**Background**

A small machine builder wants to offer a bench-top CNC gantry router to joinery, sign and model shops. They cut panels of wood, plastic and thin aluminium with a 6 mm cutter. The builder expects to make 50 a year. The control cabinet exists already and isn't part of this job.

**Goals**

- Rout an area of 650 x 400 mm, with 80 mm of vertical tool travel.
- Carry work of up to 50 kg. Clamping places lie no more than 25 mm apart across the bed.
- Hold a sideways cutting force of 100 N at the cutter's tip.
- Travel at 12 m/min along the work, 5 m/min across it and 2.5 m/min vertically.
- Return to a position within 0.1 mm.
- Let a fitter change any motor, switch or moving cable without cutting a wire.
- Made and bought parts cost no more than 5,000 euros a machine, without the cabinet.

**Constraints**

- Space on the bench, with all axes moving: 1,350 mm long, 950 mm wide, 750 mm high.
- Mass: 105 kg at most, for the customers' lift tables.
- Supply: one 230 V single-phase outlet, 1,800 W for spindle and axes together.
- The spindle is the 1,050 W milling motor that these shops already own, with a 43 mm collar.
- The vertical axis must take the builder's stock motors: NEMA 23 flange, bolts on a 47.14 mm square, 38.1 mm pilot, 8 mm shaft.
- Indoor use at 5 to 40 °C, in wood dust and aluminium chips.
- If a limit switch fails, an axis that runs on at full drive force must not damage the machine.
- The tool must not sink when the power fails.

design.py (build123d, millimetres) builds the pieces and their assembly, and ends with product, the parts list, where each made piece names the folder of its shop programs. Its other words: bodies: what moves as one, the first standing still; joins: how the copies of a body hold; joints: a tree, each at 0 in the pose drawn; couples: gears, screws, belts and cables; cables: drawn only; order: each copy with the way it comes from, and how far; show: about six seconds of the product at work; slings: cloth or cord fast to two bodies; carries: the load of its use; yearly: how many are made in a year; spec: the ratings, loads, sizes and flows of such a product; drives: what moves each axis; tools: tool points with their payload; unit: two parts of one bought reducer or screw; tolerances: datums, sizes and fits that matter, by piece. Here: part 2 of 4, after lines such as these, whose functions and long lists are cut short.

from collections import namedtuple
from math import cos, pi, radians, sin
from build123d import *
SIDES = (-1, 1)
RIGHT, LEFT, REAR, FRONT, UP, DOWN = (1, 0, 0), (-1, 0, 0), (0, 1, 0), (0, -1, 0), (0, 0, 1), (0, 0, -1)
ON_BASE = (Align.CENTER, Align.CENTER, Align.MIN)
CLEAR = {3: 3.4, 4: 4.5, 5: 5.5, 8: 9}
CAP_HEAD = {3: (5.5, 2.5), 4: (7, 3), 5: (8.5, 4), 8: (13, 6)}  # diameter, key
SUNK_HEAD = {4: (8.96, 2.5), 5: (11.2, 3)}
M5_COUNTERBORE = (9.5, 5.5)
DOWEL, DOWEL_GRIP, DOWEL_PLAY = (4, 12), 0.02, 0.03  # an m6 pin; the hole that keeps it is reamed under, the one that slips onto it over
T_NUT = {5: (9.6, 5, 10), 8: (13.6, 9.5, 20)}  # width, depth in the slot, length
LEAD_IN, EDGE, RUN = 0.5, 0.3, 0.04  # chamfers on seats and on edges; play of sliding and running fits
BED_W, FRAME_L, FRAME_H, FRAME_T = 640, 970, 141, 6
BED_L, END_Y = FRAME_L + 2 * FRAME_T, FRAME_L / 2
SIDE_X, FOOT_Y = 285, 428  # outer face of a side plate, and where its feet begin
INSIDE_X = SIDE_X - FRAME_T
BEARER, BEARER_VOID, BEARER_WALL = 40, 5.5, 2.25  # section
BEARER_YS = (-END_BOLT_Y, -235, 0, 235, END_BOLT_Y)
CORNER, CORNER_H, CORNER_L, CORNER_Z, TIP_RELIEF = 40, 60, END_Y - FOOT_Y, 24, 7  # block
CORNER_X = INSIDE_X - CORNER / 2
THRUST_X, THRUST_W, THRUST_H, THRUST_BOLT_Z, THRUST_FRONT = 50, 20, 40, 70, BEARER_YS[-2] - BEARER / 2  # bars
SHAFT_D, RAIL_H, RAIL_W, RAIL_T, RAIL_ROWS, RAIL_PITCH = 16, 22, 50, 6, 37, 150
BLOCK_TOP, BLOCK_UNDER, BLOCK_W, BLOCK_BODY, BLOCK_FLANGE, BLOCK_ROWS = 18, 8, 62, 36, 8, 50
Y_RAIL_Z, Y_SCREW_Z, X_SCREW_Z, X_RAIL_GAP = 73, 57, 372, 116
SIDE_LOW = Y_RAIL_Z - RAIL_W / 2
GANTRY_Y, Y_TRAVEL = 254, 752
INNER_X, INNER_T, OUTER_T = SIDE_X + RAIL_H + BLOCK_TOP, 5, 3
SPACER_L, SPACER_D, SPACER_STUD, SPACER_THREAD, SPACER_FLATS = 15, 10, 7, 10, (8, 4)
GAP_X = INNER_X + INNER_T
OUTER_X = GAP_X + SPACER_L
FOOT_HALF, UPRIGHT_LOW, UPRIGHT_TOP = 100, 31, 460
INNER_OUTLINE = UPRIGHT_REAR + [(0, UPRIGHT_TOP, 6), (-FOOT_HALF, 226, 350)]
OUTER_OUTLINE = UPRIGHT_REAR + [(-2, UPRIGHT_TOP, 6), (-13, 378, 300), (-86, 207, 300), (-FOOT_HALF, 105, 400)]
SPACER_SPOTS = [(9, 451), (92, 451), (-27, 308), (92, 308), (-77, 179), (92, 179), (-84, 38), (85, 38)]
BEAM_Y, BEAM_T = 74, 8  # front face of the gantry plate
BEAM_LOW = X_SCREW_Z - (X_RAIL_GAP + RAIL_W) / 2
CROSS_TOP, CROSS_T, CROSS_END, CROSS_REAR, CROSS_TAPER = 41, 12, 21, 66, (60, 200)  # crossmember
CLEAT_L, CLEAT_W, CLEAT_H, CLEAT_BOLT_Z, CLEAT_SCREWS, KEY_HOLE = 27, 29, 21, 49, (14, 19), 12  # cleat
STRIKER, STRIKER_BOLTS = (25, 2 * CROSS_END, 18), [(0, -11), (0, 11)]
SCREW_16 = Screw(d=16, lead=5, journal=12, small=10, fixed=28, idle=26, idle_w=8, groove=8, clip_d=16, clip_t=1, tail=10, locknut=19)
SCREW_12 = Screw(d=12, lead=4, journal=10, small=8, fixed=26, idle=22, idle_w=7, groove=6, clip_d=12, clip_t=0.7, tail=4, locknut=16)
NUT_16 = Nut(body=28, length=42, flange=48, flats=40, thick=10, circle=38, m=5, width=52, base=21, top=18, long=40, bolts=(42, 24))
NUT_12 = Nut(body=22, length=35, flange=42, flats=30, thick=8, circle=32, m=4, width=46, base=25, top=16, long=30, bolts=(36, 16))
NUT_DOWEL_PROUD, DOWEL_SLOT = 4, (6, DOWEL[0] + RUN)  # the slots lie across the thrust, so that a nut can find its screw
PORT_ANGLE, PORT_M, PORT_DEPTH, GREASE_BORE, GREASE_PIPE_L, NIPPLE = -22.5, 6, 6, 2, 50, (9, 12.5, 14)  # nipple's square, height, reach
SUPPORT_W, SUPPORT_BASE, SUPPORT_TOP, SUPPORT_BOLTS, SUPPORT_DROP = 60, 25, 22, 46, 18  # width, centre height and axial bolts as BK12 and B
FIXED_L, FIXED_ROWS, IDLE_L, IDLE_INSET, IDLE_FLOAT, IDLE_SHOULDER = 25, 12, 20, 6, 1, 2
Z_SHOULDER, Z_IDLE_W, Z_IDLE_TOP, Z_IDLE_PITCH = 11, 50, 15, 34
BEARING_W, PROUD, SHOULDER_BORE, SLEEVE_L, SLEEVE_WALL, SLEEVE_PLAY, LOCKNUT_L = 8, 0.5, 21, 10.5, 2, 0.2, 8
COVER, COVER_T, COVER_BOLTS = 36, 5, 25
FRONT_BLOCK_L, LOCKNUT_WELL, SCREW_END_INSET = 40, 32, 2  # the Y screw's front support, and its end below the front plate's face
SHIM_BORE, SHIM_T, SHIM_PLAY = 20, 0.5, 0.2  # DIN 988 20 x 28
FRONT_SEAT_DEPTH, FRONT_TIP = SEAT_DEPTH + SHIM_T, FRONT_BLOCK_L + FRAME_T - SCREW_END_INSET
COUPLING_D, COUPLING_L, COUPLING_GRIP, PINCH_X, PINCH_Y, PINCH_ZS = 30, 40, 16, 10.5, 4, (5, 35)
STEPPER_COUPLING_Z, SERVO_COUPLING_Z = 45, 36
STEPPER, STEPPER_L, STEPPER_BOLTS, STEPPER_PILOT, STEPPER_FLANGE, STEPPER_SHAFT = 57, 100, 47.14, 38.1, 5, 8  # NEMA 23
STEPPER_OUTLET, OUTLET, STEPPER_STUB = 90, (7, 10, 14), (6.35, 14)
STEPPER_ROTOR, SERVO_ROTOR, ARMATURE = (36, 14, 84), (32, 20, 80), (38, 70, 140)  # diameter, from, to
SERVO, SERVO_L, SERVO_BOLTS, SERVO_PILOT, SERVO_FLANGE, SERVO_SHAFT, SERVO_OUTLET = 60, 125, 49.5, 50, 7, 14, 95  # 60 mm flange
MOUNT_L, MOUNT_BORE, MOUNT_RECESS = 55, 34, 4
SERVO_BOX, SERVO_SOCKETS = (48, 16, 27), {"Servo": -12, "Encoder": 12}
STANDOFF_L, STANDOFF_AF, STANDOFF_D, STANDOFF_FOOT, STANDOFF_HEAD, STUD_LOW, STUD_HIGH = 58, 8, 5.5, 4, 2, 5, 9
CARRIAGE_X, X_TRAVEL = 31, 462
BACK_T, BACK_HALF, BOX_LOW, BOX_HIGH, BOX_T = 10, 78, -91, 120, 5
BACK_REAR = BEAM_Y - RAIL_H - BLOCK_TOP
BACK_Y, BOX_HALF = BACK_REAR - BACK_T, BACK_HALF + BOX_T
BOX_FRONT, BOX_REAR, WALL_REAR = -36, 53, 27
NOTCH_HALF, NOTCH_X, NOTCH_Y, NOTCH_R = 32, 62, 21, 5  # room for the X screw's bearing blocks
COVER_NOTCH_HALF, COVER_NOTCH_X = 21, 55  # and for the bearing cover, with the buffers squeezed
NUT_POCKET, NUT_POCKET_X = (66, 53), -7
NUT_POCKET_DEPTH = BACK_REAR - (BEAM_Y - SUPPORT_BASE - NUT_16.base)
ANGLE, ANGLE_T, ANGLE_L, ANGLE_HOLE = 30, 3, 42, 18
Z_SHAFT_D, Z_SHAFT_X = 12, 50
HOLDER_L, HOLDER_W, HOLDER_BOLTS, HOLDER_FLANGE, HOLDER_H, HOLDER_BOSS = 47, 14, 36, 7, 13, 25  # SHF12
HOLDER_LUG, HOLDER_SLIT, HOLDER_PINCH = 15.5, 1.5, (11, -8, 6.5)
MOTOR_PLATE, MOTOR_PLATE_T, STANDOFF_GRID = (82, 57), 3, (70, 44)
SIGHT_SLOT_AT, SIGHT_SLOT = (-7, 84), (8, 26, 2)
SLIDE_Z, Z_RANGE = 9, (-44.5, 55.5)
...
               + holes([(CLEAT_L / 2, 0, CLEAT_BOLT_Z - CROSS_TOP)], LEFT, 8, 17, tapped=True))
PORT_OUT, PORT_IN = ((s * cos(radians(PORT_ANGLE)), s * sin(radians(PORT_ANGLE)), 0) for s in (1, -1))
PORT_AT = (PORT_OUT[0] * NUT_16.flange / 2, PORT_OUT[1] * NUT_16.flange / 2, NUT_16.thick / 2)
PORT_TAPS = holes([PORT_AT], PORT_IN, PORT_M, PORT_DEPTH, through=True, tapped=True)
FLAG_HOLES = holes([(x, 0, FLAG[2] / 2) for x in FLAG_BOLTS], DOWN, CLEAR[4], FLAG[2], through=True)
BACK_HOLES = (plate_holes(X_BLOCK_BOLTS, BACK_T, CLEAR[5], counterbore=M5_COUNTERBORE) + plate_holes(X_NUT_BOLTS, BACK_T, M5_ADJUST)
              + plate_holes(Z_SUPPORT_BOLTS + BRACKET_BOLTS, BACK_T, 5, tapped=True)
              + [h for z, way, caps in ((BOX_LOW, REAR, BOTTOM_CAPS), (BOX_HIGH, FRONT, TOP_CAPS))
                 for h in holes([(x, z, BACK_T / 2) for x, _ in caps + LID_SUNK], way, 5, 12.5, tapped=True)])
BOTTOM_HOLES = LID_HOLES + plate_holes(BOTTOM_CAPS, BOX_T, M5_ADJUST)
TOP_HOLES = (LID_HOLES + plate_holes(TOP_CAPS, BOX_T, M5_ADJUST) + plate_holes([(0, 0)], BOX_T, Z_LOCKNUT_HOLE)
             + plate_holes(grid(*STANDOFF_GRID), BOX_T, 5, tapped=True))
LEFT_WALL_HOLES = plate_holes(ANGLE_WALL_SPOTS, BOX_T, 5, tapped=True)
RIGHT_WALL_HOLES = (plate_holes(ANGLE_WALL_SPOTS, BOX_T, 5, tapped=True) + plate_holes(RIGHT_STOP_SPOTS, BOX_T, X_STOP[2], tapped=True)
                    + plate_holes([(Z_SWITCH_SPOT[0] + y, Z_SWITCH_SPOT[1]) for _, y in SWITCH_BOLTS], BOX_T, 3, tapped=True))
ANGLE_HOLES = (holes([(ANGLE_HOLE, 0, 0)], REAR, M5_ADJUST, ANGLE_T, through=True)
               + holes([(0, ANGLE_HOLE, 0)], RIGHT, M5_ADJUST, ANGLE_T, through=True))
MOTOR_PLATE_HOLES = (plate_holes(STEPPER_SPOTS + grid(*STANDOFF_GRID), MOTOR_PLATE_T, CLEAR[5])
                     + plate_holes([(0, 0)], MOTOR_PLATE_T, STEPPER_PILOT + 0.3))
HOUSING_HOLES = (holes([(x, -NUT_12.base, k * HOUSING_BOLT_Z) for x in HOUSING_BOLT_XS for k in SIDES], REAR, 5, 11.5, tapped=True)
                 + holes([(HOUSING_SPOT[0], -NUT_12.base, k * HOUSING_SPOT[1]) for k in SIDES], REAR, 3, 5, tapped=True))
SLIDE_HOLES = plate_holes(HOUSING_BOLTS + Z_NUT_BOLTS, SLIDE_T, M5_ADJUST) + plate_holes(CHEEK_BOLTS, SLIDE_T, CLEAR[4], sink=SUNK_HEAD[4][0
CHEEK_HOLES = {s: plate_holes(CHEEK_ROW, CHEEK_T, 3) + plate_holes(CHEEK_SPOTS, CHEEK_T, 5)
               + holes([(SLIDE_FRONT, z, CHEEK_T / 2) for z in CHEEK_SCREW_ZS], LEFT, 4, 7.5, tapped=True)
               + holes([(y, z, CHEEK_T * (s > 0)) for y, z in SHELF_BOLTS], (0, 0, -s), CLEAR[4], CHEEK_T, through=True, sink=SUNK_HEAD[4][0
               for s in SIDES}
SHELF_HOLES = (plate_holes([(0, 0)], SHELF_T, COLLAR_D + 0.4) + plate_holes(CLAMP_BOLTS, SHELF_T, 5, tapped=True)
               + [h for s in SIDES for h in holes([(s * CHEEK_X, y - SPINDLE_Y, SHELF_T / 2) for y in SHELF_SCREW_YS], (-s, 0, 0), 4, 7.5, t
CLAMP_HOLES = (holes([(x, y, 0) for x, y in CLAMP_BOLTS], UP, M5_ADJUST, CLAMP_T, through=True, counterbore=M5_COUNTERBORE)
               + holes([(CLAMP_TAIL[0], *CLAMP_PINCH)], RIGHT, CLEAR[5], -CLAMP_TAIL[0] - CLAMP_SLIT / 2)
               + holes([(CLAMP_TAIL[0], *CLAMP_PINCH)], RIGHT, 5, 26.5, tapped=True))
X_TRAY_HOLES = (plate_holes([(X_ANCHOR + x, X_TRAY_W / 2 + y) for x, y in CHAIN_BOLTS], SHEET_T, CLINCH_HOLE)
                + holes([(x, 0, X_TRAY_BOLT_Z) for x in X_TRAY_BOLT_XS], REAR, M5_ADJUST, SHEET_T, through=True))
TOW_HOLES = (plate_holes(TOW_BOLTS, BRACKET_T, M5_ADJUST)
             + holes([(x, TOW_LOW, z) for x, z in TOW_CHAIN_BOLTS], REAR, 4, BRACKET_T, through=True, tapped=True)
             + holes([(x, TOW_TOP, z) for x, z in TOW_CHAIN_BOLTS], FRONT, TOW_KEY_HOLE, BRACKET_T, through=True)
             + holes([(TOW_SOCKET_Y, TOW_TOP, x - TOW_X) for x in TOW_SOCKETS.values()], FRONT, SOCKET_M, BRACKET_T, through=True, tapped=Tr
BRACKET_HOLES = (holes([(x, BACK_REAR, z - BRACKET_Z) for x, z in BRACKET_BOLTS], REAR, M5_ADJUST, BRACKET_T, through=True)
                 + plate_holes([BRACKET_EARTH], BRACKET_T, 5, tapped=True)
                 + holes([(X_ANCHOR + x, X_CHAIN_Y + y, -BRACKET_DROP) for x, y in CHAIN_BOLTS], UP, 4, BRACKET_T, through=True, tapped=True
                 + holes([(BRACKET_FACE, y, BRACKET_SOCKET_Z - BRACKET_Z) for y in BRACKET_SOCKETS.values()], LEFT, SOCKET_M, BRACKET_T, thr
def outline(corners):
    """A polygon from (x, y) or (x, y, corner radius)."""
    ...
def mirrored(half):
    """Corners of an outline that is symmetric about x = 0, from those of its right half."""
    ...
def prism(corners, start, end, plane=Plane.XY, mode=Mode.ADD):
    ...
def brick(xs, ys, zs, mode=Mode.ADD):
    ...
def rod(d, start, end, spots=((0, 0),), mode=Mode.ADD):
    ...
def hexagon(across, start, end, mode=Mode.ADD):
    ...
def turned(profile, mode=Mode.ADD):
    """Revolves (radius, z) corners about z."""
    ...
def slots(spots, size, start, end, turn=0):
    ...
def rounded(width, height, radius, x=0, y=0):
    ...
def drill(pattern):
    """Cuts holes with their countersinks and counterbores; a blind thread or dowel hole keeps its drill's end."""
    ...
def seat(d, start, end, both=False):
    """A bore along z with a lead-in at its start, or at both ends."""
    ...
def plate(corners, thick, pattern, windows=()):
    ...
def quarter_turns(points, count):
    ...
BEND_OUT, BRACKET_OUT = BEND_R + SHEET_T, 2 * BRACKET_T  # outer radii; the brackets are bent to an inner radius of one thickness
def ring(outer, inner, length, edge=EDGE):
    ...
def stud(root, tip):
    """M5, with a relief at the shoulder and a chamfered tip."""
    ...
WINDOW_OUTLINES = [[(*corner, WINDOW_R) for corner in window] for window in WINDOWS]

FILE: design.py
def make_left_inner_upright():
    return plate(INNER_OUTLINE, INNER_T, LEFT_INNER_HOLES)


def make_right_inner_upright():
    return plate(INNER_OUTLINE, INNER_T, RIGHT_INNER_HOLES)


def make_left_outer_upright():
    return plate(OUTER_OUTLINE, OUTER_T, LEFT_OUTER_HOLES, WINDOW_OUTLINES)


def make_right_outer_upright():
    return plate(OUTER_OUTLINE, OUTER_T, RIGHT_OUTER_HOLES, WINDOW_OUTLINES)


def make_gantry_plate():
    """Its ends seat the uprights, and so aim the Y blocks along their rails: they are milled, square to its face within 0.02."""
    with BuildPart() as part:
        brick((-INNER_X, INNER_X), (BEAM_LOW, UPRIGHT_TOP), (0, BEAM_T))
        slots([X_LEAD_SLOT], LEAD_SLOT, 0, BEAM_T)
        drill(BEAM_HOLES)
    return part.part


CROSS_SHAPE = mirrored([(INNER_X - 0.5, -CROSS_END, 2), (INNER_X - 0.5, CROSS_END, 2), (CROSS_TAPER[1], CROSS_END, 60), (CROSS_TAPER[0], CROSS_REAR, 60)])
HOME_EDGE = Y_SWITCH_YS[0] + SWITCH[0] / 2 - Y_TRAVEL / 2  # under the middle of the switch's square face
HOME_IN, HOME_OUT = (SIDE_X - FRAME_T / 2 + s * HOME_NOTCH_W / 2 for s in SIDES)
HOME_NOTCH = [(HOME_OUT, CROSS_END), (HOME_OUT, HOME_EDGE, HOME_NOTCH_R), (HOME_IN, HOME_EDGE, HOME_NOTCH_R), (HOME_IN, CROSS_END)]
CROSS_OUTLINE = CROSS_SHAPE[:2] + HOME_NOTCH + CROSS_SHAPE[2:]
CROSS_POCKET = rounded(CROSS_POCKET_W, NUT_16.long + 10, CROSS_POCKET_R, 0, NUT_16.long / 2 - CROSS_END - 4)  # runs out of the front edge
DOWEL_SLOT_FLOOR = CROSS_T - CROSS_POCKET_DEPTH - NUT_DOWEL_PROUD - 1


def make_crossmember():
    """Ties the uprights together under the side plates; deepest in the middle, where the Y nut pushes."""
    with BuildPart() as part:
        extrude(outline(CROSS_OUTLINE), CROSS_T)
        prism(CROSS_POCKET, CROSS_T - CROSS_POCKET_DEPTH, CROSS_T, mode=Mode.SUBTRACT)
        slots(Y_NUT_DOWELS, DOWEL_SLOT, DOWEL_SLOT_FLOOR, CROSS_T)
        drill(CROSS_HOLES)
    return part.part


def make_cleat():
    with BuildPart() as part:
        Box(CLEAT_L, CLEAT_W, CLEAT_H, align=ON_BASE)
        drill(CLEAT_HOLES)
    return part.part


def make_striker():
    """Heightens the crossmember's edge to the whole face of a Y buffer."""
    with BuildPart() as part:
        Box(*STRIKER, align=ON_BASE)
        drill(STRIKER_HOLES)
    return part.part


def make_x_cable_tray():
    t, w = SHEET_T, X_TRAY_W
    with BuildPart() as part:
        prism([(0, X_TRAY_BACK), (0, 0, BEND_OUT), (w, 0, BEND_OUT), (w, X_TRAY_LIP), (w - t, X_TRAY_LIP),
               (w - t, t, BEND_R), (t, t, BEND_R), (t, X_TRAY_BACK)], *X_TRAY_ENDS, Plane.YZ)
        drill(X_TRAY_HOLES)
    return part.part


TOW_RELIEF = BRACKET_OUT + 2


def make_tow_bracket():
    """On the right upright: its lower shelf tows the Y chain, its upper one holds the sockets of the X motor and switch."""
    t = BRACKET_T
    with BuildPart() as part:
        prism([(TOW_LOW, TOW_L), (TOW_LOW, 0, BRACKET_OUT), (TOW_TOP, 0, BRACKET_OUT), (TOW_TOP, TOW_L),
               (TOW_TOP - t, TOW_L), (TOW_TOP - t, t, t), (TOW_LOW + t, t, t), (TOW_LOW + t, TOW_L)], *TOW_YS, Plane.YZ)
        brick((TOW_YS[1], TOW_REAR), (TOW_TOP - t, TOW_TOP), (TOW_RELIEF, TOW_L))
        drill(TOW_HOLES)
    return part.part


# ---- Made pieces: carriage

BACK_NOTCH = [(BACK_HALF, NOTCH_HALF), (NOTCH_X, NOTCH_HALF, NOTCH_R), (NOTCH_X, COVER_NOTCH_HALF), (COVER_NOTCH_X, COVER_NOTCH_HALF, NOTCH_R)]
BACK_OUTLINE = mirrored([(BACK_HALF, BOX_LOW), *((c[0], -c[1], *c[2:]) for c in BACK_NOTCH), *reversed(BACK_NOTCH), (BACK_HALF, BOX_HIGH)])
BACK_POCKET = rounded(*NUT_POCKET, NOTCH_R, NUT_POCKET_X)
LID_OUTLINE = mirrored([(BOX_HALF, BOX_FRONT), (BOX_HALF, BOX_REAR, 2)])
WALL_OUTLINE = [(BOX_FRONT, BOX_LOW + 0.5), (WALL_REAR, BOX_LOW + 0.5), (WALL_REAR, -NOTCH_HALF), (NOTCH_Y, -NOTCH_HALF, 2),
                (NOTCH_Y, NOTCH_HALF, 2), (WALL_REAR, NOTCH_HALF), (WALL_REAR, BOX_HIGH - 0.5), (BOX_FRONT, BOX_HIGH - 0.5)]


def make_carriage_back():
    with BuildPart() as part:
        extrude(outline(BACK_OUTLINE), BACK_T)
        extrude(outline(BACK_POCKET), NUT_POCKET_DEPTH, mode=Mode.SUBTRACT)
        slots(X_NUT_DOWELS, DOWEL_SLOT, 0, BACK_T, 90)
        drill(BACK_HOLES)
    return part.part


def make_carriage_top():
    return plate(LID_OUTLINE, BOX_T, TOP_HOLES)


def make_carriage_bottom():
    return plate(LID_OUTLINE, BOX_T, BOTTOM_HOLES)


def make_left_carriage_side():
    return plate(WALL_OUTLINE, BOX_T, LEFT_WALL_HOLES)


def make_right_carriage_side():
    with BuildPart() as part:
        extrude(outline(WALL_OUTLINE), BOX_T)
        slots([Z_LEAD_SLOT], LEAD_SLOT, 0, BOX_T)
        prism(rounded(*SIGHT_SLOT, *SIGHT_SLOT_AT), 0, BOX_T, mode=Mode.SUBTRACT)
        drill(RIGHT_WALL_HOLES)
    return part.part


def make_carriage_angle():
    with BuildPart() as part:
        prism([(0, 0), (ANGLE, 0), (ANGLE, ANGLE_T), (ANGLE_T, ANGLE_T), (ANGLE_T, ANGLE), (0, ANGLE)], -ANGLE_L / 2, ANGLE_L / 2)
        drill(ANGLE_HOLES)
    return part.part


def make_x_flag():
    """The X switch's target, on the free end of the nut housing."""
    with BuildPart() as part:
        Box(*FLAG)
        drill(FLAG_HOLES)
    return part.part


def make_motor_plate():
    """Takes a NEMA 23 flange."""
    return plate(rounded(*MOTOR_PLATE, 4), MOTOR_PLATE_T, MOTOR_PLATE_HOLES)


BRACKET_SHELF = [(X_ANCHOR, X_CHAIN_Y + CHAIN_W / 2), (X_ANCHOR, BRACKET_YS[0]), (BRACKET_NOTCH, BRACKET_YS[0]), (BRACKET_NOTCH, BRACKET_YS[1]),
                 (BRACKET_FACE - BRACKET_OUT, BRACKET_YS[1]), (BRACKET_FACE - BRACKET_OUT, BRACKET_YS[2]), (BRACKET_NOTCH, BRACKET_YS[2])]


def make_cable_bracket():
    """Steps from the carriage over the gantry plate down to a shelf that tows the X chain; its flange holds the carriage's sockets."""
    t, low, out = BRACKET_T, -BRACKET_DROP, BRACKET_OUT
    with BuildPart() as part:
        prism([(BACK_REAR, BRACKET_UP), (BACK_REAR, 0, out), (BRACKET_LEG, 0, t), (BRACKET_LEG, low, out), (BRACKET_YS[0], low), (BRACKET_YS[0], low + t),
               (BRACKET_LEG + t, low + t, t), (BRACKET_LEG + t, t, out), (BACK_REAR + t, t, t), (BACK_REAR + t, BRACKET_UP)], *BRACKET_XS, Plane.YZ)
        prism(BRACKET_SHELF, low, low + t)
        prism([(BRACKET_NOTCH, low), (BRACKET_FACE, low, out), (BRACKET_FACE, low + BRACKET_FLANGE), (BRACKET_FACE - t, low + BRACKET_FLANGE),
               (BRACKET_FACE - t, low + t, t), (BRACKET_NOTCH, low + t)], -BRACKET_YS[2], -BRACKET_YS[1], Plane.XZ)
        drill(BRACKET_HOLES)
    return part.part


# ---- Made pieces: slide

def make_bushing_housing():
    """Two bushings and their spacer lie between circlips; the housing's own ends meet the buffers."""
    with BuildPart() as part:
        brick((-HOUSING_IN, HOUSING_OUT), (-NUT_12.base, HOUSING_REAR), (-HOUSING_L / 2, HOUSING_L / 2))
        seat(BUSHING_D, -HOUSING_L / 2, HOUSING_L / 2, both=True)
        for z in (-BORE_CLIP_Z - BORE_CLIP_GROOVE, BORE_CLIP_Z):
            rod(BORE_CLIP_D, z, z + BORE_CLIP_GROOVE, mode=Mode.SUBTRACT)
        drill(HOUSING_HOLES)
    return part.part


def make_bushing_spacer():
    return ring(*BUSHING_SPACER)


def make_slide_plate():
    """The ear at one lower corner is the Z switch's target."""
    low, ear = -SLIDE_H / 2, BACK_HALF - SWITCH[2] - SWITCH_GAP
    corners = [(SLIDE_HALF, low, 2), *mirrored([(SLIDE_HALF, -low, 2), (CHEEK_X, -low), (CHEEK_X, SLIDE_TAB, 2)]),
               (-SLIDE_HALF, low + EAR_L), (-ear, low + EAR_L, 1), (-ear, low, 1)]
    return plate(corners, SLIDE_T, SLIDE_HOLES)


CHEEK_OUTLINE = [(CHEEK_TOE, CHEEK_LOW), (CHEEK_HEEL, CHEEK_LOW), (CHEEK_HEEL, -SLIDE_H / 2, 16), (SLIDE_FRONT, -SLIDE_H / 2),
                 (SLIDE_FRONT, SLIDE_H / 2), (CHEEK_FRONT, SLIDE_H / 2, 8), (CHEEK_FRONT, GUSSET[1]), (CHEEK_TOE, GUSSET[0])]


def make_left_cheek():
    return plate(CHEEK_OUTLINE, CHEEK_T, CHEEK_HOLES[-1])


def make_right_cheek():
    return plate(CHEEK_OUTLINE, CHEEK_T, CHEEK_HOLES[1])


def make_spindle_shelf():
    return plate(mirrored([(CHEEK_X, CHEEK_TOE - SPINDLE_Y), (CHEEK_X, CHEEK_HEEL - SPINDLE_Y)]), SHELF_T, SHELF_HOLES)


def clamp_outline():
    left, right, near, far = CLAMP_TAIL
    with BuildSketch() as sketch:
        Circle(CLAMP_R)
        with Locations((left, near)):
            Rectangle(right - left, far - near, align=Align.MIN)
        fillet([v for v in sketch.vertices() if v.Y > 1], CLAMP_FILLET)
    return sketch.sketch


def make_spindle_clamp():
    """Slit collar for the 43 mm spindle neck; only one jaw is bolted to the shelf, so the other can close."""
    with BuildPart() as part:
        extrude(clamp_outline(), CLAMP_T)
        seat(COLLAR_D, CLAMP_T, 0)
        brick((-CLAMP_SLIT / 2, CLAMP_SLIT / 2), (0, CLAMP_TAIL[3]), (0, CLAMP_T), Mode.SUBTRACT)
        drill(CLAMP_HOLES)
    return part.part


# ---- Bought: guides

def make_shaft(d, length):
    with BuildPart() as part:
        Cylinder(d / 2, length)
        chamfer(part.edges().filter_by(GeomType.CIRCLE), 0.8)
    return part.part


def make_rail_support(length, bolts):
    """TBR16 support; the shaft's axis is z, the base lies toward -y."""
    foot = RAIL_T - RAIL_H
    with BuildPart() as part:
        prism(mirrored([(RAIL_W / 2, -RAIL_H), (RAIL_W / 2, foot), (9, foot), (4, -9), (4, -5)]), -length / 2, length / 2)
        Hole(SHAFT_D / 2)
        drill(holes([(x, foot, z) for z, x in bolts], FRONT, CLEAR[5], RAIL_T, through=True))
    return part.part


def block_taps(pitch):
    return holes([(x, BLOCK_TOP, z) for x, z in grid(BLOCK_ROWS, pitch)], FRONT, 5, BLOCK_FLANGE, through=True, tapped=True)

def make_guide_block(length, pitch):
    """TBR16 flanged block with its open ball bushing."""
    under = BLOCK_TOP - BLOCK_FLANGE
    with BuildPart() as part:
        prism(mirrored([(3, -3), (7, -BLOCK_UNDER), (BLOCK_BODY / 2, -BLOCK_UNDER), (BLOCK_BODY / 2, under), (BLOCK_W / 2, under), (BLOCK_W / 2, BLOCK_TOP)]),
              -length / 2, length / 2)
        Hole((SHAFT_D + RUN) / 2)
        with Locations(*[(0, 0, s * length / 2) for s in SIDES]):
            Cylinder(14, 4, mode=Mode.SUBTRACT)
        drill(block_taps(pitch))
    return part.part


HOLDER_TAPS = holes([(HOLDER_PINCH[0], HOLDER_SLIT / 2, HOLDER_PINCH[2])], REAR, 4, (HOLDER_BOSS - HOLDER_SLIT) / 2, through=True, tapped=True)


def make_shaft_holder():
    r, (x, head, z) = HOLDER_BOSS / 2, HOLDER_PINCH
    with BuildPart() as part:
        with BuildSketch():
            SlotOverall(HOLDER_L, HOLDER_W, rotation=90)
        extrude(amount=HOLDER_FLANGE)
        rod(HOLDER_BOSS, 0, HOLDER_H)
        brick((0, HOLDER_LUG), (-r, r), (0, HOLDER_H))
        Hole(Z_SHAFT_D / 2)
        brick((0, HOLDER_LUG), (-HOLDER_SLIT / 2, HOLDER_SLIT / 2), (0, HOLDER_H), Mode.SUBTRACT)
        drill(plate_holes([(0, s * HOLDER_BOLTS / 2) for s in SIDES], HOLDER_FLANGE, CLEAR[5])
              + holes([(x, -r, z)], REAR, CLEAR[4], r, counterbore=(7.4, r + head)) + HOLDER_TAPS)
    return part.part


def make_bore_clip():
    """DIN 472, with an eye at each end for the pliers."""
    with BuildPart() as part:
        with BuildSketch():
            Circle(BORE_CLIP_D / 2)
            with Locations((0.4, 0)):
                Circle(BORE_CLIP_D / 2 - 2, mode=Mode.SUBTRACT)
            with Locations(*[(7.8, s * 4) for s in SIDES]):
                Circle(1.9)
                Circle(1, mode=Mode.SUBTRACT)
            with Locations((BORE_CLIP_D / 2, 0)):
                Rectangle(8, 5, mode=Mode.SUBTRACT)
        extrude(amount=BORE_CLIP_T)
    return part.part


def make_upright_spacer():
    """Round male-female standoff; it is screwed into the inner upright by its flats, and stays there when the outer one comes off."""
    across, long = SPACER_FLATS
    with BuildPart() as part:
        rod(SPACER_D, 0, SPACER_L)
        for s in SIDES:
            brick((s * across / 2, s * SPACER_D), (-SPACER_D, SPACER_D), (SPACER_L - long, SPACER_L), Mode.SUBTRACT)
        stud(0, -SPACER_STUD)
        drill(SPACER_HOLES)
    return part.part


# ---- Bought: drives

def idle_end(screw, span):
    """Corners of a far end that floats: journal and circlip groove."""
    small, groove, shoulder = screw.small / 2, screw.groove / 2, -span - IDLE_INSET
    clip = shoulder - screw.idle_w
    end = clip - screw.tail
    return [(0, end), (small - 0.5, end), (small, end + 0.5), (small, clip - screw.clip_t - 0.05), (groove, clip - screw.clip_t - 0.05),
            (groove, clip), (small, clip), (small, shoulder), (screw.d / 2, shoulder)]


def fixed_end(screw, span):
    """Corners of a far end that is fixed: journal and locknut thread, as at the motor."""
    journal, shoulder, end = screw.journal / 2, PROUD - span, -span - FRONT_TIP
    return [(0, end), (journal - 0.6, end), (journal, end + 0.6), (journal, shoulder), (screw.d / 2, shoulder)]


def make_ball_screw(screw, span, coupling_z, far_end=idle_end):
    """Rolled screw, its ends machined to order; span runs from the fixed block's face to the far block's."""
    r, journal, hub, top = screw.d / 2, screw.journal / 2, screw.small / 2 - RUN / 2, coupling_z + COUPLING_GRIP
    with BuildPart() as part:
        turned([*far_end(screw, span), (r, -PROUD), (journal, -PROUD), (journal, coupling_z - 1.6),
                (journal - 0.6, coupling_z - 1), (hub, coupling_z - 1), (hub, top - 0.5), (hub - 0.5, top), (0, top)])
    return part.part


def make_ball_nut(nut, screw):
    with BuildPart() as part:
        with BuildSketch():
            Circle(nut.flange / 2)
            Rectangle(nut.flange, nut.flats, mode=Mode.INTERSECT)
        extrude(amount=nut.thick)
        rod(nut.body - RUN, nut.thick - nut.length, 0)
        Hole((screw.d + RUN) / 2)
        rod(screw.d + 6, nut.thick - 0.5, nut.thick, mode=Mode.SUBTRACT)  # face of the wiper
        drill(plate_holes(nut_bolts(nut), nut.thick, CLEAR[nut.m]))
        if nut == NUT_16:
            drill(PORT_TAPS + holes([PORT_AT], PORT_IN, GREASE_BORE, nut.flange / 2))
    return part.part


def make_grease_nipple():
    """DIN 71412 C, turned through 90 degrees; its head points along x."""
    side, high, reach = NIPPLE
    with BuildPart() as part:
        Box(side, side, high, align=ON_BASE)
        rod(PORT_M, 0.5 - PORT_DEPTH, 0)
        head = outline([(0, 0), (reach, 0), (reach, 2), (reach - 2, 3.25), (reach - 4, 2.5), (0, 2.5)])
        revolve(Pos(0, 0, high - 4) * head, Axis((0, 0, high - 4), RIGHT))
        drill(holes([(0, 0, -PORT_DEPTH)], UP, GREASE_BORE, PORT_DEPTH + high - 2) + holes([(reach, 0, high - 4)], LEFT, GREASE_BORE, reach))
    return part.part


def make_grease_pipe():
    with BuildPart() as part:
        hexagon(8, 0, GREASE_PIPE_L)
        rod(PORT_M, 0.5 - PORT_DEPTH, 0)
        rod(PORT_M, GREASE_PIPE_L - PORT_DEPTH, GREASE_PIPE_L, mode=Mode.SUBTRACT)
        Hole(GREASE_BORE / 2)
    return part.part


def make_inner_ring(bore, outer, width):
    # A bearing's balls and seals are drawn as part of its outer ring
    return ring(bore + 0.32 * (outer - bore), bore, width, 0.1)


def make_outer_ring(bore, outer, width):
    return ring(outer, bore + 0.32 * (outer - bore) + 0.1, width)


def make_locknut(screw):
    with BuildPart() as part:
        with BuildSketch():
            Rectangle(screw.locknut, screw.locknut)
            Circle(screw.locknut / 2 + 2, mode=Mode.INTERSECT)
        extrude(amount=LOCKNUT_L)
        Hole(screw.journal / 2)
    return part.part


def make_front_locknut():
    """M12 x 1, with a nylon insert."""
    with BuildPart() as part:
        hexagon(18, 0, 14.4)
        turned([(6, 0), (9, 0), (10.4, 1.1), (10.4, 9.7), (9, 10.8), (8.45, 10.8), (7.2, 14.4), (6, 14.4)], Mode.INTERSECT)
    return part.part


def make_bearing_shim():
    """Picked at assembly, from 0.1 to 0.9 thick, so that the Y screw's blocks fit between the end plates with a slight pull."""
    with BuildPart() as part:
        rod(SCREW_16.fixed - SHIM_PLAY, 0, SHIM_T)
        Hole(SHIM_BORE / 2)
    return part.part


def make_clip(screw):
    with BuildPart() as part:
        rod(screw.clip_d, 0, screw.clip_t)
        Hole(screw.groove / 2)
        brick((0, screw.clip_d), (-0.42 * screw.groove, 0.42 * screw.groove), (0, screw.clip_t), Mode.SUBTRACT)
    return part.part


HUB_L = 2 * PINCH_ZS[0]
COUPLING_TAPS = holes([(PINCH_X, -0.5, z) for z in PINCH_ZS], FRONT, 4, 12, through=True, tapped=True)


def clamp_hubs(screw_bore, motor_bore):
    """A coupling's body, with a slit jaw and its screw at each end."""
    r = COUPLING_D / 2
    rod(COUPLING_D, 0, COUPLING_L)
    seat(screw_bore, 0, HUB_L)
    seat(motor_bore, COUPLING_L, COUPLING_L - HUB_L)
    rod(r, HUB_L, COUPLING_L - HUB_L, mode=Mode.SUBTRACT)
    for z, root in zip(PINCH_ZS, (HUB_L + 0.5, COUPLING_L - HUB_L - 0.5)):
        brick((0, r), (-0.5, 0.5), (z - HUB_L / 2, z + HUB_L / 2), Mode.SUBTRACT)
        brick((-3, r), (-r, r), (root - 0.5, root + 0.5), Mode.SUBTRACT)
    drill(holes([(PINCH_X, r, z) for z in PINCH_ZS], FRONT, CLEAR[4], r, counterbore=(7.4, r - PINCH_Y)) + COUPLING_TAPS)


def make_slit_coupling():
    """Staggered slits make a flexure between the hubs; it suits the servo, which is centred on its screw."""
    r = COUPLING_D / 2
    with BuildPart() as part:
        clamp_hubs(SCREW_16.small, SERVO_SHAFT)
        for z in (HUB_L + 3, COUPLING_L - HUB_L - 3):
            brick((-r, 3), (-r, r), (z - 0.5, z + 0.5), Mode.SUBTRACT)
    return part.part


def make_oldham_coupling(screw):
    """Takes up the offset of a motor that stands on standoffs. Its hubs and sliding disc are drawn as one piece"""
    r = COUPLING_D / 2
    with BuildPart() as part:
        clamp_hubs(screw.small, STEPPER_SHAFT)
        for z in (HUB_L + 4, COUPLING_L - HUB_L - 4):
            turned([(r, z - EDGE), (r, z + EDGE), (r - EDGE, z)], Mode.SUBTRACT)
    return part.part


def motor_case(size, length, bolts, flange, pilot, pilot_h, shaft, rotor):
    """Square frame with its corners relieved for the screws; the flange is on z = 0 and the shaft points down."""
    extrude(outline(rounded(size, size, 4)), length)
    for at in grid(bolts + 9, bolts + 9):
        prism(rounded(20, 20, 3, *at), flange, length, mode=Mode.SUBTRACT)
    rod(pilot - RUN, -pilot_h, 0)
    rod(shaft + RUN, -pilot_h, length - 5, mode=Mode.SUBTRACT)
    rod(rotor[0] + 0.4, rotor[1] - 0.2, rotor[2] + 0.2, mode=Mode.SUBTRACT)
    rod(CLEAR[5], 0, flange, grid(bolts, bolts), Mode.SUBTRACT)


def make_stepper():
    with BuildPart() as part:
        motor_case(STEPPER, STEPPER_L, STEPPER_BOLTS, STEPPER_FLANGE, STEPPER_PILOT, 1.6, STEPPER_SHAFT, STEPPER_ROTOR)
        Hole((STEPPER_STUB[0] + RUN) / 2)
        with Locations((-STEPPER / 2, 0, STEPPER_OUTLET)):
            Box(*OUTLET, align=(Align.MAX, Align.CENTER, Align.CENTER))
    return part.part


def make_stepper_rotor():
    with BuildPart() as part:
        rod(STEPPER_SHAFT, -21, STEPPER_L - 6)
        rod(*STEPPER_ROTOR)
        rod(STEPPER_STUB[0], 0, STEPPER_L + STEPPER_STUB[1])
    return part.part


SERVO_SOCKET_SPOTS = {kind: (x, SERVO / 2 + SERVO_BOX[1], SERVO_OUTLET + SERVO_BOX[2] / 2) for kind, x in SERVO_SOCKETS.items()}
SERVO_TAPS = holes(SERVO_SOCKET_SPOTS.values(), FRONT, SOCKET_M, SOCKET_DEPTH + 2, through=True, tapped=True)


def make_servo():
    wide, high, long = SERVO_BOX
    with BuildPart() as part:
        motor_case(SERVO, SERVO_L, SERVO_BOLTS, SERVO_FLANGE, SERVO_PILOT, 3, SERVO_SHAFT, SERVO_ROTOR)
        brick((-wide / 2, wide / 2), (SERVO / 2, SERVO / 2 + high), (SERVO_OUTLET, SERVO_OUTLET + long))  # terminal box over the encoder
        drill(SERVO_TAPS)
    return part.part


def make_servo_rotor():
    with BuildPart() as part:
        rod(SERVO_SHAFT, -30, SERVO_L - 6)
        rod(*SERVO_ROTOR)
    return part.part


def make_spindle():
    """Milling motor; z = 0 is the shoulder above its collar."""
    with BuildPart() as part:
        extrude(outline(rounded(*NOSE_FOOT)), NOSE_FOOT_H)
        prism(rounded(*NOSE), NOSE_FOOT_H, NOSE_H)
        loft([Plane.XY.offset(NOSE_H) * outline(rounded(*NOSE)), Plane.XY.offset(BARREL_LOW) * outline(rounded(*BARREL))])
        prism(rounded(*BARREL), BARREL_LOW, BARREL_TOP)
        fillet(part.edges().group_by(Axis.Z)[-1], 3)
        rod(COLLAR_D, -COLLAR_L, 0)
        brick((-6, 6), (-NOSE[1] / 2 - 4, 0), (21, 39))  # lock button
        with Locations((0, CORD_Y, BARREL_TOP)):
            Cone(8.5, 7, CORD_TOP - BARREL_TOP, align=ON_BASE)  # cord sleeve
        rod(ARBOR_D + RUN, -COLLAR_L, ARMATURE[2] + 21, mode=Mode.SUBTRACT)
        rod(ARMATURE[0] + 1, ARMATURE[1] - 0.2, ARMATURE[2] + 0.2, mode=Mode.SUBTRACT)
    return part.part


COLLET_R = 3.6
COLLET_CONE = [(4.3, COLLET_END + 3), (COLLET_R, COLLET_END + 8), (COLLET_R, COLLET_END + 22)]


def make_spindle_armature():
    with BuildPart() as part:
        turned([(ARBOR_D / 2, COLLET_CONE[0][1]), *COLLET_CONE, (COLLET_R, -COLLAR_L), (0, -COLLAR_L), (0, ARMATURE[2] + 20), (ARBOR_D / 2, ARMATURE[2] + 20)])
        rod(*ARMATURE)
    return part.part


def make_collet():
    """Four springy jaws, which the nut pushes into the cone."""
    grip = (CUTTER_D - RUN) / 2
    with BuildPart() as part:
        turned([(grip, COLLET_END + 2), (COLLET_CONE[0][0], COLLET_END + 2), *COLLET_CONE, (grip, COLLET_CONE[-1][1])])
        with Locations((0, 0, COLLET_END)), PolarLocations(0, 2, angular_range=180):
            Box(ARBOR_D, 0.5, 17, align=ON_BASE, mode=Mode.SUBTRACT)
    return part.part


def make_collet_nut():
    with BuildPart() as part:
        rod(COLLET_NUT[0], COLLET_END, COLLET_END + COLLET_NUT[1])
        chamfer(part.edges().filter_by(GeomType.CIRCLE), 0.5)
        rod(ARBOR_D, COLLET_END + 2, 0, mode=Mode.SUBTRACT)
        rod(CUTTER_D + 1, COLLET_END, 0, mode=Mode.SUBTRACT)
        for s in SIDES:
            brick((s * 7, s * 9), (-9, 9), (COLLET_END, COLLET_END + 7), Mode.SUBTRACT)  # spanner flats
    return part.part


def make_cutter():
    """Two straight flutes, each ending in a sharp edge."""
    with BuildPart() as part:
        rod(CUTTER_D, CUTTER_TIP, CUTTER_TIP + CUTTER_L)
        for k in (0, 2):
            prism(quarter_turns([(0.6, 0), (4, 0.6), (4, 4), (-1.8, 4)], k), CUTTER_TIP, CUTTER_TIP + 13, mode=Mode.SUBTRACT)
    return part.part


# ---- Bought: electrics, buffers and fasteners

def make_switch():
    """Flat inductive switch: it senses above its end at y = 0, and its lead leaves the other end."""
    with BuildPart() as part:
        Box(*SWITCH, align=(Align.CENTER, Align.MIN, Align.MIN))
        drill(plate_holes(SWITCH_BOLTS, SWITCH[2], CLEAR[3], counterbore=(6, SWITCH[2] / 2)))
    return part.part


def lower_run(links, tow):
    """From a chain's anchor to its bend, when the towed end stands so far beyond the anchor."""
    return (links * CHAIN_PITCH - pi * CHAIN_R - tow) / 2


def make_chain(links, tow):
    """One-piece energy chain: its links hang on a thin band inside the bend, and their slit backs let the cables be pressed in.

    It is anchored at the origin and bends round toward -x.
    """
    low, (wide, _) = lower_run(links, tow), CHAIN_INSIDE
    bottom, top = CHAIN_H / 2, CHAIN_H / 2 + 2 * CHAIN_R
    with BuildPart() as part:
        with BuildLine(Plane.XZ) as way:
            Line((0, bottom), (-low, bottom))
            RadiusArc((-low, bottom), (-low, top), CHAIN_R)
            Line((-low, top), (tow, top))
        with BuildSketch(Plane.YZ):
            with Locations((0, bottom)):
                Rectangle(CHAIN_W, CHAIN_H)
                Rectangle(*CHAIN_INSIDE, mode=Mode.SUBTRACT)
        sweep(path=way.line)
        wire = way.wires()[0]
        with Locations(*[Plane(wire @ (k / links), wire % (k / links), REAR) for k in range(1, links)]):
            with Locations((0, -CHAIN_WALL)):
                Box(1, CHAIN_H, CHAIN_W, mode=Mode.SUBTRACT)
            with Locations((0, -bottom)):
                Box(CHAIN_PITCH / 2, 4 * CHAIN_WALL, wide, mode=Mode.SUBTRACT)
        for x, z in ((0, 0), (tow, 2 * CHAIN_R)):
            brick((x, x + CHAIN_PITCH), (-CHAIN_W / 2, CHAIN_W / 2), (z, z + CHAIN_H))
            brick((x, x + CHAIN_PITCH), (-wide / 2, wide / 2), (z, z + CHAIN_H), Mode.SUBTRACT)
            brick((x, x + CHAIN_END), (-CHAIN_W / 2, CHAIN_W / 2), (z, z + CHAIN_FLOOR))
            for y in spread(4, wide / 5):  # a comb, to which each cable is tied
                brick((x + CHAIN_END - 10, x + CHAIN_END), (y - 1.5, y + 1.5), (z, z + CHAIN_FLOOR), Mode.SUBTRACT)
            drill(holes([(x + u, v, z + CHAIN_FLOOR) for u, v in CHAIN_BOLTS], DOWN, CLEAR[4], CHAIN_FLOOR, through=True, sink=SUNK_HEAD[4][0]))
    return part.part


SOCKET_FLOOR = SOCKET_HALF - PLUG_NOSE - 1
KEY_SPOT = [(0, PLUG_BORE / 2)]


def make_socket(kind):
    """Keyed round socket with its hexagon on z = 0. The pins face the supply; but for the servo's, each has a second mouth for the lead that goes on."""
    passes = kind not in SERVO_SOCKETS
    with BuildPart() as part:
        hexagon(SOCKET_AF, 0, 3)
        rod(SOCKET_M, -SOCKET_HALF if passes else -SOCKET_DEPTH, SOCKET_HALF)
        for start, end, insert in [(SOCKET_FLOOR, SOCKET_HALF, 3), (-SOCKET_FLOOR, -SOCKET_HALF, -7)][:1 + passes]:
            rod(PLUG_M, *sorted((start, end)), mode=Mode.SUBTRACT)
            rod(PLUG_BORE - 0.2, *sorted((start, start + insert)))
            rod(1.7, *sorted((start, end)), KEY_SPOT, Mode.SUBTRACT)
        with Locations((0, 0, SOCKET_FLOOR)), PolarLocations(2.8, POLES[kind]):
            Cylinder(0.75, 7, align=ON_BASE)
    return part.part


def make_plug():
    """Screw-locked and keyed, with a cable clamp in its boot. Its contacts, pins or sleeves to suit the socket, aren't drawn"""
    with BuildPart() as part:
        turned([(PLUG_BORE / 2, -PLUG_NOSE), (PLUG_M / 2 - LEAD_IN, -PLUG_NOSE), (PLUG_M / 2, LEAD_IN - PLUG_NOSE), (PLUG_M / 2, 0), (7.5, 0), (7.5, 10),
                (7, 10), (7, 24), (4.5, PLUG_L), (0, PLUG_L), (0, 0), (PLUG_BORE / 2, 0)])
        rod(1.5, 1 - PLUG_NOSE, 0, KEY_SPOT)
    return part.part


def make_earth_lug():
    with BuildPart() as part:
        rod(10, 0, LUG_T)
        brick((0, LUG_L), (-2, 2), (0, LUG_T))
        brick((LUG_L / 2, LUG_L), (-2, 2), (0, 4))
        Hole(2.65)
    return part.part


def make_toothed_washer():
    with BuildPart() as part:
        with BuildSketch():
            Circle(5)
            Circle(2.65, mode=Mode.SUBTRACT)
            with PolarLocations(5, 8):
                Rectangle(2.4, 1.4, mode=Mode.SUBTRACT)
        extrude(amount=WASHER_T)
    return part.part


def make_oval_grommet(panel):
    with BuildPart() as part:
        for grow, start, end, mode in ((0, 0, panel, Mode.ADD), (2, -0.8, 0, Mode.ADD), (2, panel, panel + 0.8, Mode.ADD), (-1.6, -1, panel + 1, Mode.SUBTRACT)):
            with BuildSketch(Plane.XY.offset(start)):
                SlotOverall(*(size + grow for size in LEAD_SLOT))
            extrude(amount=end - start, mode=mode)
    return part.part


def make_buffer(d, length, m):
    with BuildPart() as part:
        rod(d, 0, length)
        fillet(part.edges().sort_by(Axis.Z)[-1], 1.5)
        rod(m, -1.5 * m, 0)
    return part.part


def make_buffer_washer():
    with BuildPart() as part:
        rod(Z_BUFFER[0], 0, Z_BUFFER[1])
        Hole(Z_BUFFER[2] / 2)
    return part.part


def make_foot():
    with BuildPart() as part:
        turned([(0, -Y_TRAY_Z), (6.7, -Y_TRAY_Z), (8, 0), (0, 0)])
    return part.part


def make_t_nut(shape, m):
    """Lies under the lips of a slot that runs along y; z = 0 is the profile's face, z goes into it."""
    wide, deep, long = T_NUT[m]
    neck, lip = shape[1][0] - 0.2, shape[1][1]
    with BuildPart() as part:
        prism(mirrored([(neck, 0.4), (neck, lip), (wide / 2, lip), (wide / 2, deep - 1.5), (wide / 2 - 1.5, deep)]), -long / 2, long / 2, Plane.XZ)
        Hole(m / 2)
    return part.part


def make_cap_screw(m, length):
    head, key = CAP_HEAD[m]
    with BuildPart() as part:
        turned([(0, -length), (0.4 * m, -length), (m / 2, 0.1 * m - length), (m / 2, 0), (head / 2, 0), (head / 2, 0.9 * m), (0.45 * head, m), (0, m)])
        hexagon(key, 0.45 * m, m, Mode.SUBTRACT)
    return part.part


def make_sunk_screw(m, length):
    head, key = SUNK_HEAD[m]
    with BuildPart() as part:
        turned([(0, -length), (0.4 * m, -length), (m / 2, 0.1 * m - length), (m / 2, (m - head) / 2), (head / 2, 0), (0, 0)])
        hexagon(key, -0.44 * m, 0, Mode.SUBTRACT)
    return part.part


def make_button_screw(length):
    """M5."""
    with BuildPart() as part:
        turned([(0, -length), (1.9, -length), (2.5, 0.6 - length), (2.5, 0), (4.75, 0), (4.75, 0.4), (4.3, 1.1), (1.9, 2.75), (0, 2.75)])
        hexagon(3, 0.8, 2.75, Mode.SUBTRACT)
    return part.part


def make_dowel():
    with BuildPart() as part:
        rod(DOWEL[0], 0, DOWEL[1])
        chamfer(part.edges().filter_by(GeomType.CIRCLE), EDGE)
    return part.part


def make_clinch_nut():
    with BuildPart() as part:
        rod(7.9, 0, 2)
        rod(CLINCH_HOLE, -0.9, 0)
        Hole(2)
    return part.part


def make_nut():
    with BuildPart() as part:
        hexagon(8, 0, 4.7)
        turned([(2.5, 0), (3.9, 0), (4.8, 0.6), (4.8, 4.1), (3.9, 4.7), (2.5, 4.7)], Mode.INTERSECT)
    return part.part


# ---- Where the pieces stand

GANTRY = Pos(0, GANTRY_Y, 0)
CARRIAGE = GANTRY * Pos(CARRIAGE_X, 0, X_SCREW_Z)
SLIDE = CARRIAGE * Pos(0, 0, SLIDE_Z)
SPINDLE = SLIDE * Pos(0, SPINDLE_Y, SHELF_TOP)
FLIP = Rot(0, 180, 0)

FRONT_PLATE, REAR_PLATE = frame((0, -END_Y, 0), FRONT), frame((0, END_Y + FRAME_T, 0), FRONT)
SIDE_PLATES = [frame((x, 0, 0), RIGHT) for x in (-SIDE_X, INSIDE_X)]
CORNERS = [Pos(i * CORNER_X, j * END_Y, CORNER_Z) * Rot(0, 0, 90 + 90 * j) for j in SIDES for i in SIDES]
THRUST = Pos(0, 0, FRAME_H - BEARER - THRUST_H)
PLANK_SPOTS = [[(u, y + v) for u, v in plank_screws(x) for y in BEARER_YS] for x in PLANK_XS]
BED_SPOTS = [at for spots in PLANK_SPOTS for at in spots]
Y_RAILS = [frame((s * (SIDE_X + RAIL_H), 0, Y_RAIL_Z), REAR, (0, 0, s)) for s in SIDES]
X_RAILS = [GANTRY * frame((0, BEAM_Y - RAIL_H, z), RIGHT, UP) for z in X_RAIL_ZS]
INNERS = [GANTRY * frame((x, 0, 0), RIGHT) for x in (-GAP_X, INNER_X)]
OUTERS = [GANTRY * frame((x, 0, 0), RIGHT) for x in (-OUTER_X - OUTER_T, OUTER_X)]
BEAM = GANTRY * frame((0, BEAM_Y + BEAM_T, 0), FRONT)
CROSS = GANTRY * Pos(0, 0, CROSS_TOP - CROSS_T)
BACK = CARRIAGE * frame((0, BACK_REAR, 0), FRONT)
BOTTOM, TOP = CARRIAGE * Pos(0, 0, BOX_LOW - BOX_T), CARRIAGE * Pos(0, 0, BOX_HIGH)
WALLS = [CARRIAGE * frame((x, 0, 0), RIGHT) for x in (-BOX_HALF, BACK_HALF)]
ANGLES = [CARRIAGE * frame((s * (BOX_HALF + ANGLE_T), 0, z), (0, s * k, 0), (-s, 0, 0)) for z, k in ((ANGLE_LOW, 1), (ANGLE_HIGH, -1)) for s in SIDES]
HOLDERS = [CARRIAGE * frame((s * Z_SHAFT_X, 0, z), (0, 0, k), (k, 0, 0)) for z, k in ((BOX_LOW, 1), (BOX_HIGH, -1)) for s in SIDES]
Z_MOTOR_PLATE = TOP * Pos(0, 0, BOX_T + STANDOFF_L)
BORES = [SLIDE * Pos(s * Z_SHAFT_X, 0, 0) for s in SIDES]
HOUSINGS = [BORES[0] * FLIP, BORES[1]]
SLIDE_PLATE = SLIDE * frame((0, SLIDE_FRONT, 0), REAR, LEFT)
CHEEKS = [SLIDE * frame((x, 0, 0), RIGHT) for x in (-CHEEK_X - CHEEK_T, CHEEK_X)]
CLAMP = SPINDLE * Pos(0, 0, -SHELF_T - CLAMP_T)

Drive = namedtuple("Drive", "at screw span coupling_z motor_z nut nut_at clock", defaults=[0])
Y_DRIVE = Drive(frame((0, END_Y - FIXED_L, Y_SCREW_Z), REAR, LEFT), SCREW_16, FRAME_L - FIXED_L - FRONT_BLOCK_L, SERVO_COUPLING_Z,
                FIXED_L + FRAME_T + MOUNT_L, NUT_16, GANTRY * frame((0, -CROSS_END, Y_SCREW_Z), FRONT))
X_DRIVE = Drive(GANTRY * frame((INNER_X - FIXED_L, *X_SCREW_SPOT), RIGHT, UP), SCREW_16, 2 * INNER_X - FIXED_L - IDLE_L, STEPPER_COUPLING_Z,
                FIXED_L + INNER_T + STANDOFF_L, NUT_16, CARRIAGE * frame((-NUT_16.long / 2, X_SCREW_SPOT[0], 0), LEFT, UP))
Z_DRIVE = Drive(CARRIAGE * frame((0, 0, BOX_HIGH - FIXED_L), UP, LEFT), SCREW_12, BOX_HIGH - BOX_LOW - FIXED_L - IDLE_L, STEPPER_COUPLING_Z,
                FIXED_L + BOX_T + STANDOFF_L + MOTOR_PLATE_T, NUT_12, SLIDE * Pos(0, 0, Z_NUT_TOP), 180)
# The long, fast Y screw is fixed at both ends against whirling, each in a preloaded pair that stands back to back
Y_FRONT = Y_DRIVE._replace(at=Y_DRIVE.at * Pos(0, 0, -Y_DRIVE.span) * FLIP)
LONG_DRIVES = (Y_DRIVE, X_DRIVE)
DRIVES = {"Y": Y_DRIVE, "X": X_DRIVE, "Z": Z_DRIVE}


def on(drive, z):
    return drive.at * Pos(0, 0, z)


def coupling(drive):
    return on(drive, drive.coupling_z) * Rot(0, 0, drive.clock)


def bearing_pair(*drives):
    return [on(d, k * BEARING_W - PROUD) for d in drives for k in (0, 1)]


def idle_bearing(drive, beyond=0):
    return on(drive, -drive.span - IDLE_INSET - drive.screw.idle_w - beyond)


Y_TRAY, X_TRAY = Pos(Y_CHAIN_X, 0, Y_TRAY_Z), GANTRY * Pos(0, BEAM_Y + BEAM_T, X_TRAY_Z)
PANEL, TOW, BRACKET = frame((0, PANEL_REAR, 0), FRONT), OUTERS[1] * Pos(0, 0, OUTER_T), CARRIAGE * Pos(0, 0, BRACKET_Z)
Chain = namedtuple("Chain", "at links tow")
CHAINS = {"Y": Chain(Y_TRAY * frame((0, Y_ANCHOR, SHEET_T), UP, REAR), Y_LINKS, GANTRY_Y),
          "X": Chain(X_TRAY * Pos(X_ANCHOR, X_TRAY_W / 2, SHEET_T), X_LINKS, CARRIAGE_X)}
Y_SWITCH, Y_LIMIT = (frame((SIDE_X - FRAME_T / 2, y, SIDE_LOW), DOWN, LEFT) for y in Y_SWITCH_YS)
SWITCHES = [Y_SWITCH, BEAM * Pos(*X_SWITCH_SPOT, BEAM_T) * Rot(0, 0, -90), CARRIAGE * frame((BACK_HALF, *Z_SWITCH_SPOT), LEFT, UP)]
X_NUT = X_DRIVE.nut_at * Rot(0, 0, 180)  # its grease port looks down, clear of the bushing blocks
Y_PORT, X_PORT = (at * frame(PORT_AT, PORT_OUT, UP) for at in (Y_DRIVE.nut_at, X_NUT))
NIPPLES = {"Y": Y_PORT * Pos(0, 0, GREASE_PIPE_L), "X": X_PORT}  # with the gantry forward, a grease gun reaches Y's through the front arch
X_FLAG = X_DRIVE.nut_at * Pos(0, FLAG_Y, -NUT_16.long - FLAG[2] / 2)


def above(place, spots, z):
    """Screw heads or nuts that bear downward on the plane z of a place."""
    return [place * Pos(x, y, z) for x, y in spots]


def below(place, spots, z=0):
    return [place * Pos(x, y, z) * FLIP for x, y in spots]


def both_sides(name, piece, plates, spots, thick, extra=0):
    """Two rows of fasteners, on the outer faces of a left and a right plate."""
    return {f"left {name}": (piece, below(plates[0], spots, -extra)), f"right {name}": (piece, above(plates[1], spots, thick + extra))}


DOWELS = (above(INNERS[0], BEAM_DOWELS, 0) + below(INNERS[1], BEAM_DOWELS, INNER_T)
          + above(CROSS, Y_NUT_DOWELS, CROSS_T - CROSS_POCKET_DEPTH - NUT_DOWEL_PROUD) + below(BACK, X_NUT_DOWELS, NUT_POCKET_DEPTH + NUT_DOWEL_PROUD))
LUGS = [*(PANEL * Pos(*at, BRACKET_T) * Rot(0, 0, -90) for at in PANEL_EARTHS), BEAM * Pos(*BEAM_EARTHS[0]) * Rot(180, 0, 0), BEAM * Pos(*BEAM_EARTHS[1]) * FLIP,
        BRACKET * Pos(*BRACKET_EARTH, BRACKET_T) * Rot(0, 0, 90)]
CLINCHES = [place for chain in CHAINS.values() for place in below(chain.at, CHAIN_BOLTS, -SHEET_T)]

# Each socket by its body and lead. It has a plug in its outlet (-1) and one in its inlet (1); on the base the inlets are the cabinet's.
SOCKETS = {**{("base", lead): frame((x, PANEL_REAR, z), REAR) for lead, (x, z) in PANEL_SOCKETS.items()},
           **{("gantry", lead): GANTRY * frame((x, TOW_SOCKET_Y, TOW_TOP - BRACKET_T), DOWN) for lead, x in TOW_SOCKETS.items()},
           **{("carriage", lead): CARRIAGE * frame((BRACKET_FACE - BRACKET_T, y, BRACKET_SOCKET_Z), LEFT) for lead, y in BRACKET_SOCKETS.items()}}
PLUGS = {(body, lead, s): at * Pos(0, 0, s * SOCKET_HALF) * Rot(0, 90 - 90 * s, 0) for (body, lead), at in SOCKETS.items() for s in SIDES if s < 0 or body != "base"}

# Each row of fasteners: its piece and its places. Short screws stretch too little to stay tight, so they come with a locking patch;
# the other screws, the nuts and the standoffs get liquid thread lock at assembly.
ROWS = {
    **both_sides("bearers", "Thread lock screw M8x20", SIDE_PLATES, SIDE_BOLTS[:-2], FRAME_T),
    **both_sides("corners", "Thread lock screw M8x16", SIDE_PLATES, SIDE_BOLTS[-2:], FRAME_T),
    **both_sides("rail", "Thread lock screw M5x12", SIDE_PLATES, [(y, Y_RAIL_Z + z) for y, z in Y_RAIL_BOLTS], FRAME_T, RAIL_T),
    "front plate": ("Thread lock screw M8x16", above(FRONT_PLATE, END_TOP_BOLTS + END_LOW_BOLTS, FRAME_T)),
    "rear plate": ("Thread lock screw M8x16", below(REAR_PLATE, END_TOP_BOLTS + END_LOW_BOLTS)),
    "thrust ends": ("Thread lock screw M8x20", below(REAR_PLATE, THRUST_SPOTS)),

    "thrust bars": ("Screw M8x65", below(THRUST, [(x, y) for x, _ in THRUST_SPOTS for y in BEARER_YS[-2:]])),
    "bed": ("Screw M5x45", below(Pos(0, 0, FRAME_H - BEARER), BED_SPOTS)),
    "Y fixed block": ("Screw M5x40", below(Y_DRIVE.at, AXIAL_BOLTS)),
    "Y front block": ("Screw M5x16", above(Y_FRONT.at, AXIAL_BOLTS, FRONT_BLOCK_L + FRAME_T)),
    "Y motor": ("Screw M5x16", above(Y_DRIVE.at, SERVO_SPOTS, Y_DRIVE.motor_z + SERVO_FLANGE)),
    **{f"{a} cover": ("Countersunk screw M4x12", below(d.at, COVER_SPOTS, -PROUD - COVER_T)) for a, d in (*DRIVES.items(), ("Y front", Y_FRONT))},
    **{f"{a} {hub} hub": ("Screw M4x12", [coupling(d) * frame((PINCH_X, PINCH_Y, z), REAR)]) for a, d in DRIVES.items() for hub, z in zip(("screw", "motor"), PINCH_ZS)},
    **{f"{a} nut": (f"Screw M{d.nut.m}x{2 * d.nut.thick}", above(d.nut_at, nut_bolts(d.nut), d.nut.thick)) for a, d in DRIVES.items()},
    **{f"{a} switch": ("Screw M3x8", above(at, SWITCH_BOLTS, SWITCH[2] / 2)) for a, at in zip(DRIVES, SWITCHES)},
    "Y limit": ("Screw M3x8", above(Y_LIMIT, SWITCH_BOLTS, SWITCH[2] / 2)),
    **both_sides("blocks", "Thread lock screw M5x12", INNERS, Y_BLOCK_BOLTS, INNER_T),
    **both_sides("beam", "Thread lock screw M5x12", INNERS, BEAM_BOLTS, INNER_T),
    **both_sides("cleat", "Thread lock screw M8x20", INNERS, [(0, CLEAT_BOLT_Z)], INNER_T),
    **both_sides("outer", "Thread lock screw M5x12", OUTERS, SPACER_SPOTS, OUTER_T),
    "strikers": ("Screw M5x25", above(CROSS, STRIKER_SPOTS, CROSS_T + STRIKER[2])),
    "cleats": ("Screw M5x20", below(CROSS, CLEAT_BOLTS)),
    "Y housing": ("Screw M5x16", below(CROSS, Y_NUT_BOLTS)),
    "X rails": ("Thread lock screw M5x12", above(BEAM, [(x, z + row) for z in X_RAIL_ZS for x, row in X_RAIL_BOLTS], BEAM_T + RAIL_T)),
    "X supports": ("Screw M5x50", above(BEAM, X_SUPPORT_BOLTS, BEAM_T + SUPPORT_BASE + SUPPORT_TOP - M5_COUNTERBORE[1])),
    "X motor": ("Thread lock screw M5x12", above(X_DRIVE.at, STEPPER_SPOTS, X_DRIVE.motor_z + STEPPER_FLANGE)),
    "flag": ("Screw M4x16", below(X_FLAG, [(x, 0) for x in FLAG_BOLTS], -FLAG[2] / 2)),
    "X blocks": ("Thread lock screw M5x12", above(BACK, X_BLOCK_BOLTS, BACK_T - M5_COUNTERBORE[1])),
    "X housing": ("Thread lock screw M5x12", above(BACK, X_NUT_BOLTS, BACK_T)),
    "Z fixed block": ("Screw M5x45", above(BACK, Z_SUPPORT_BOLTS[:4], BACK_REAR + Z_SHOULDER)),
    "Z idle block": ("Screw M5x50", above(BACK, Z_SUPPORT_BOLTS[4:], BACK_REAR + Z_IDLE_TOP)),
    "bottom": ("Screw M5x16", below(BOTTOM, BOTTOM_CAPS)),
    "bottom sunk": ("Countersunk screw M5x16", below(BOTTOM, LID_SUNK)),
    "top": ("Screw M5x16", above(TOP, TOP_CAPS, BOX_T)),
    "top sunk": ("Countersunk screw M5x16", above(TOP, LID_SUNK, BOX_T)),
    "low holders": ("Screw M5x20", above(BOTTOM, HOLDER_SPOTS, BOX_T + HOLDER_FLANGE)),
    "low holder nuts": ("Nut M5", below(BOTTOM, HOLDER_SPOTS)),
    "high holders": ("Screw M5x20", below(TOP, HOLDER_SPOTS, -HOLDER_FLANGE)),
    "high holder nuts": ("Nut M5", above(TOP, HOLDER_SPOTS, BOX_T)),
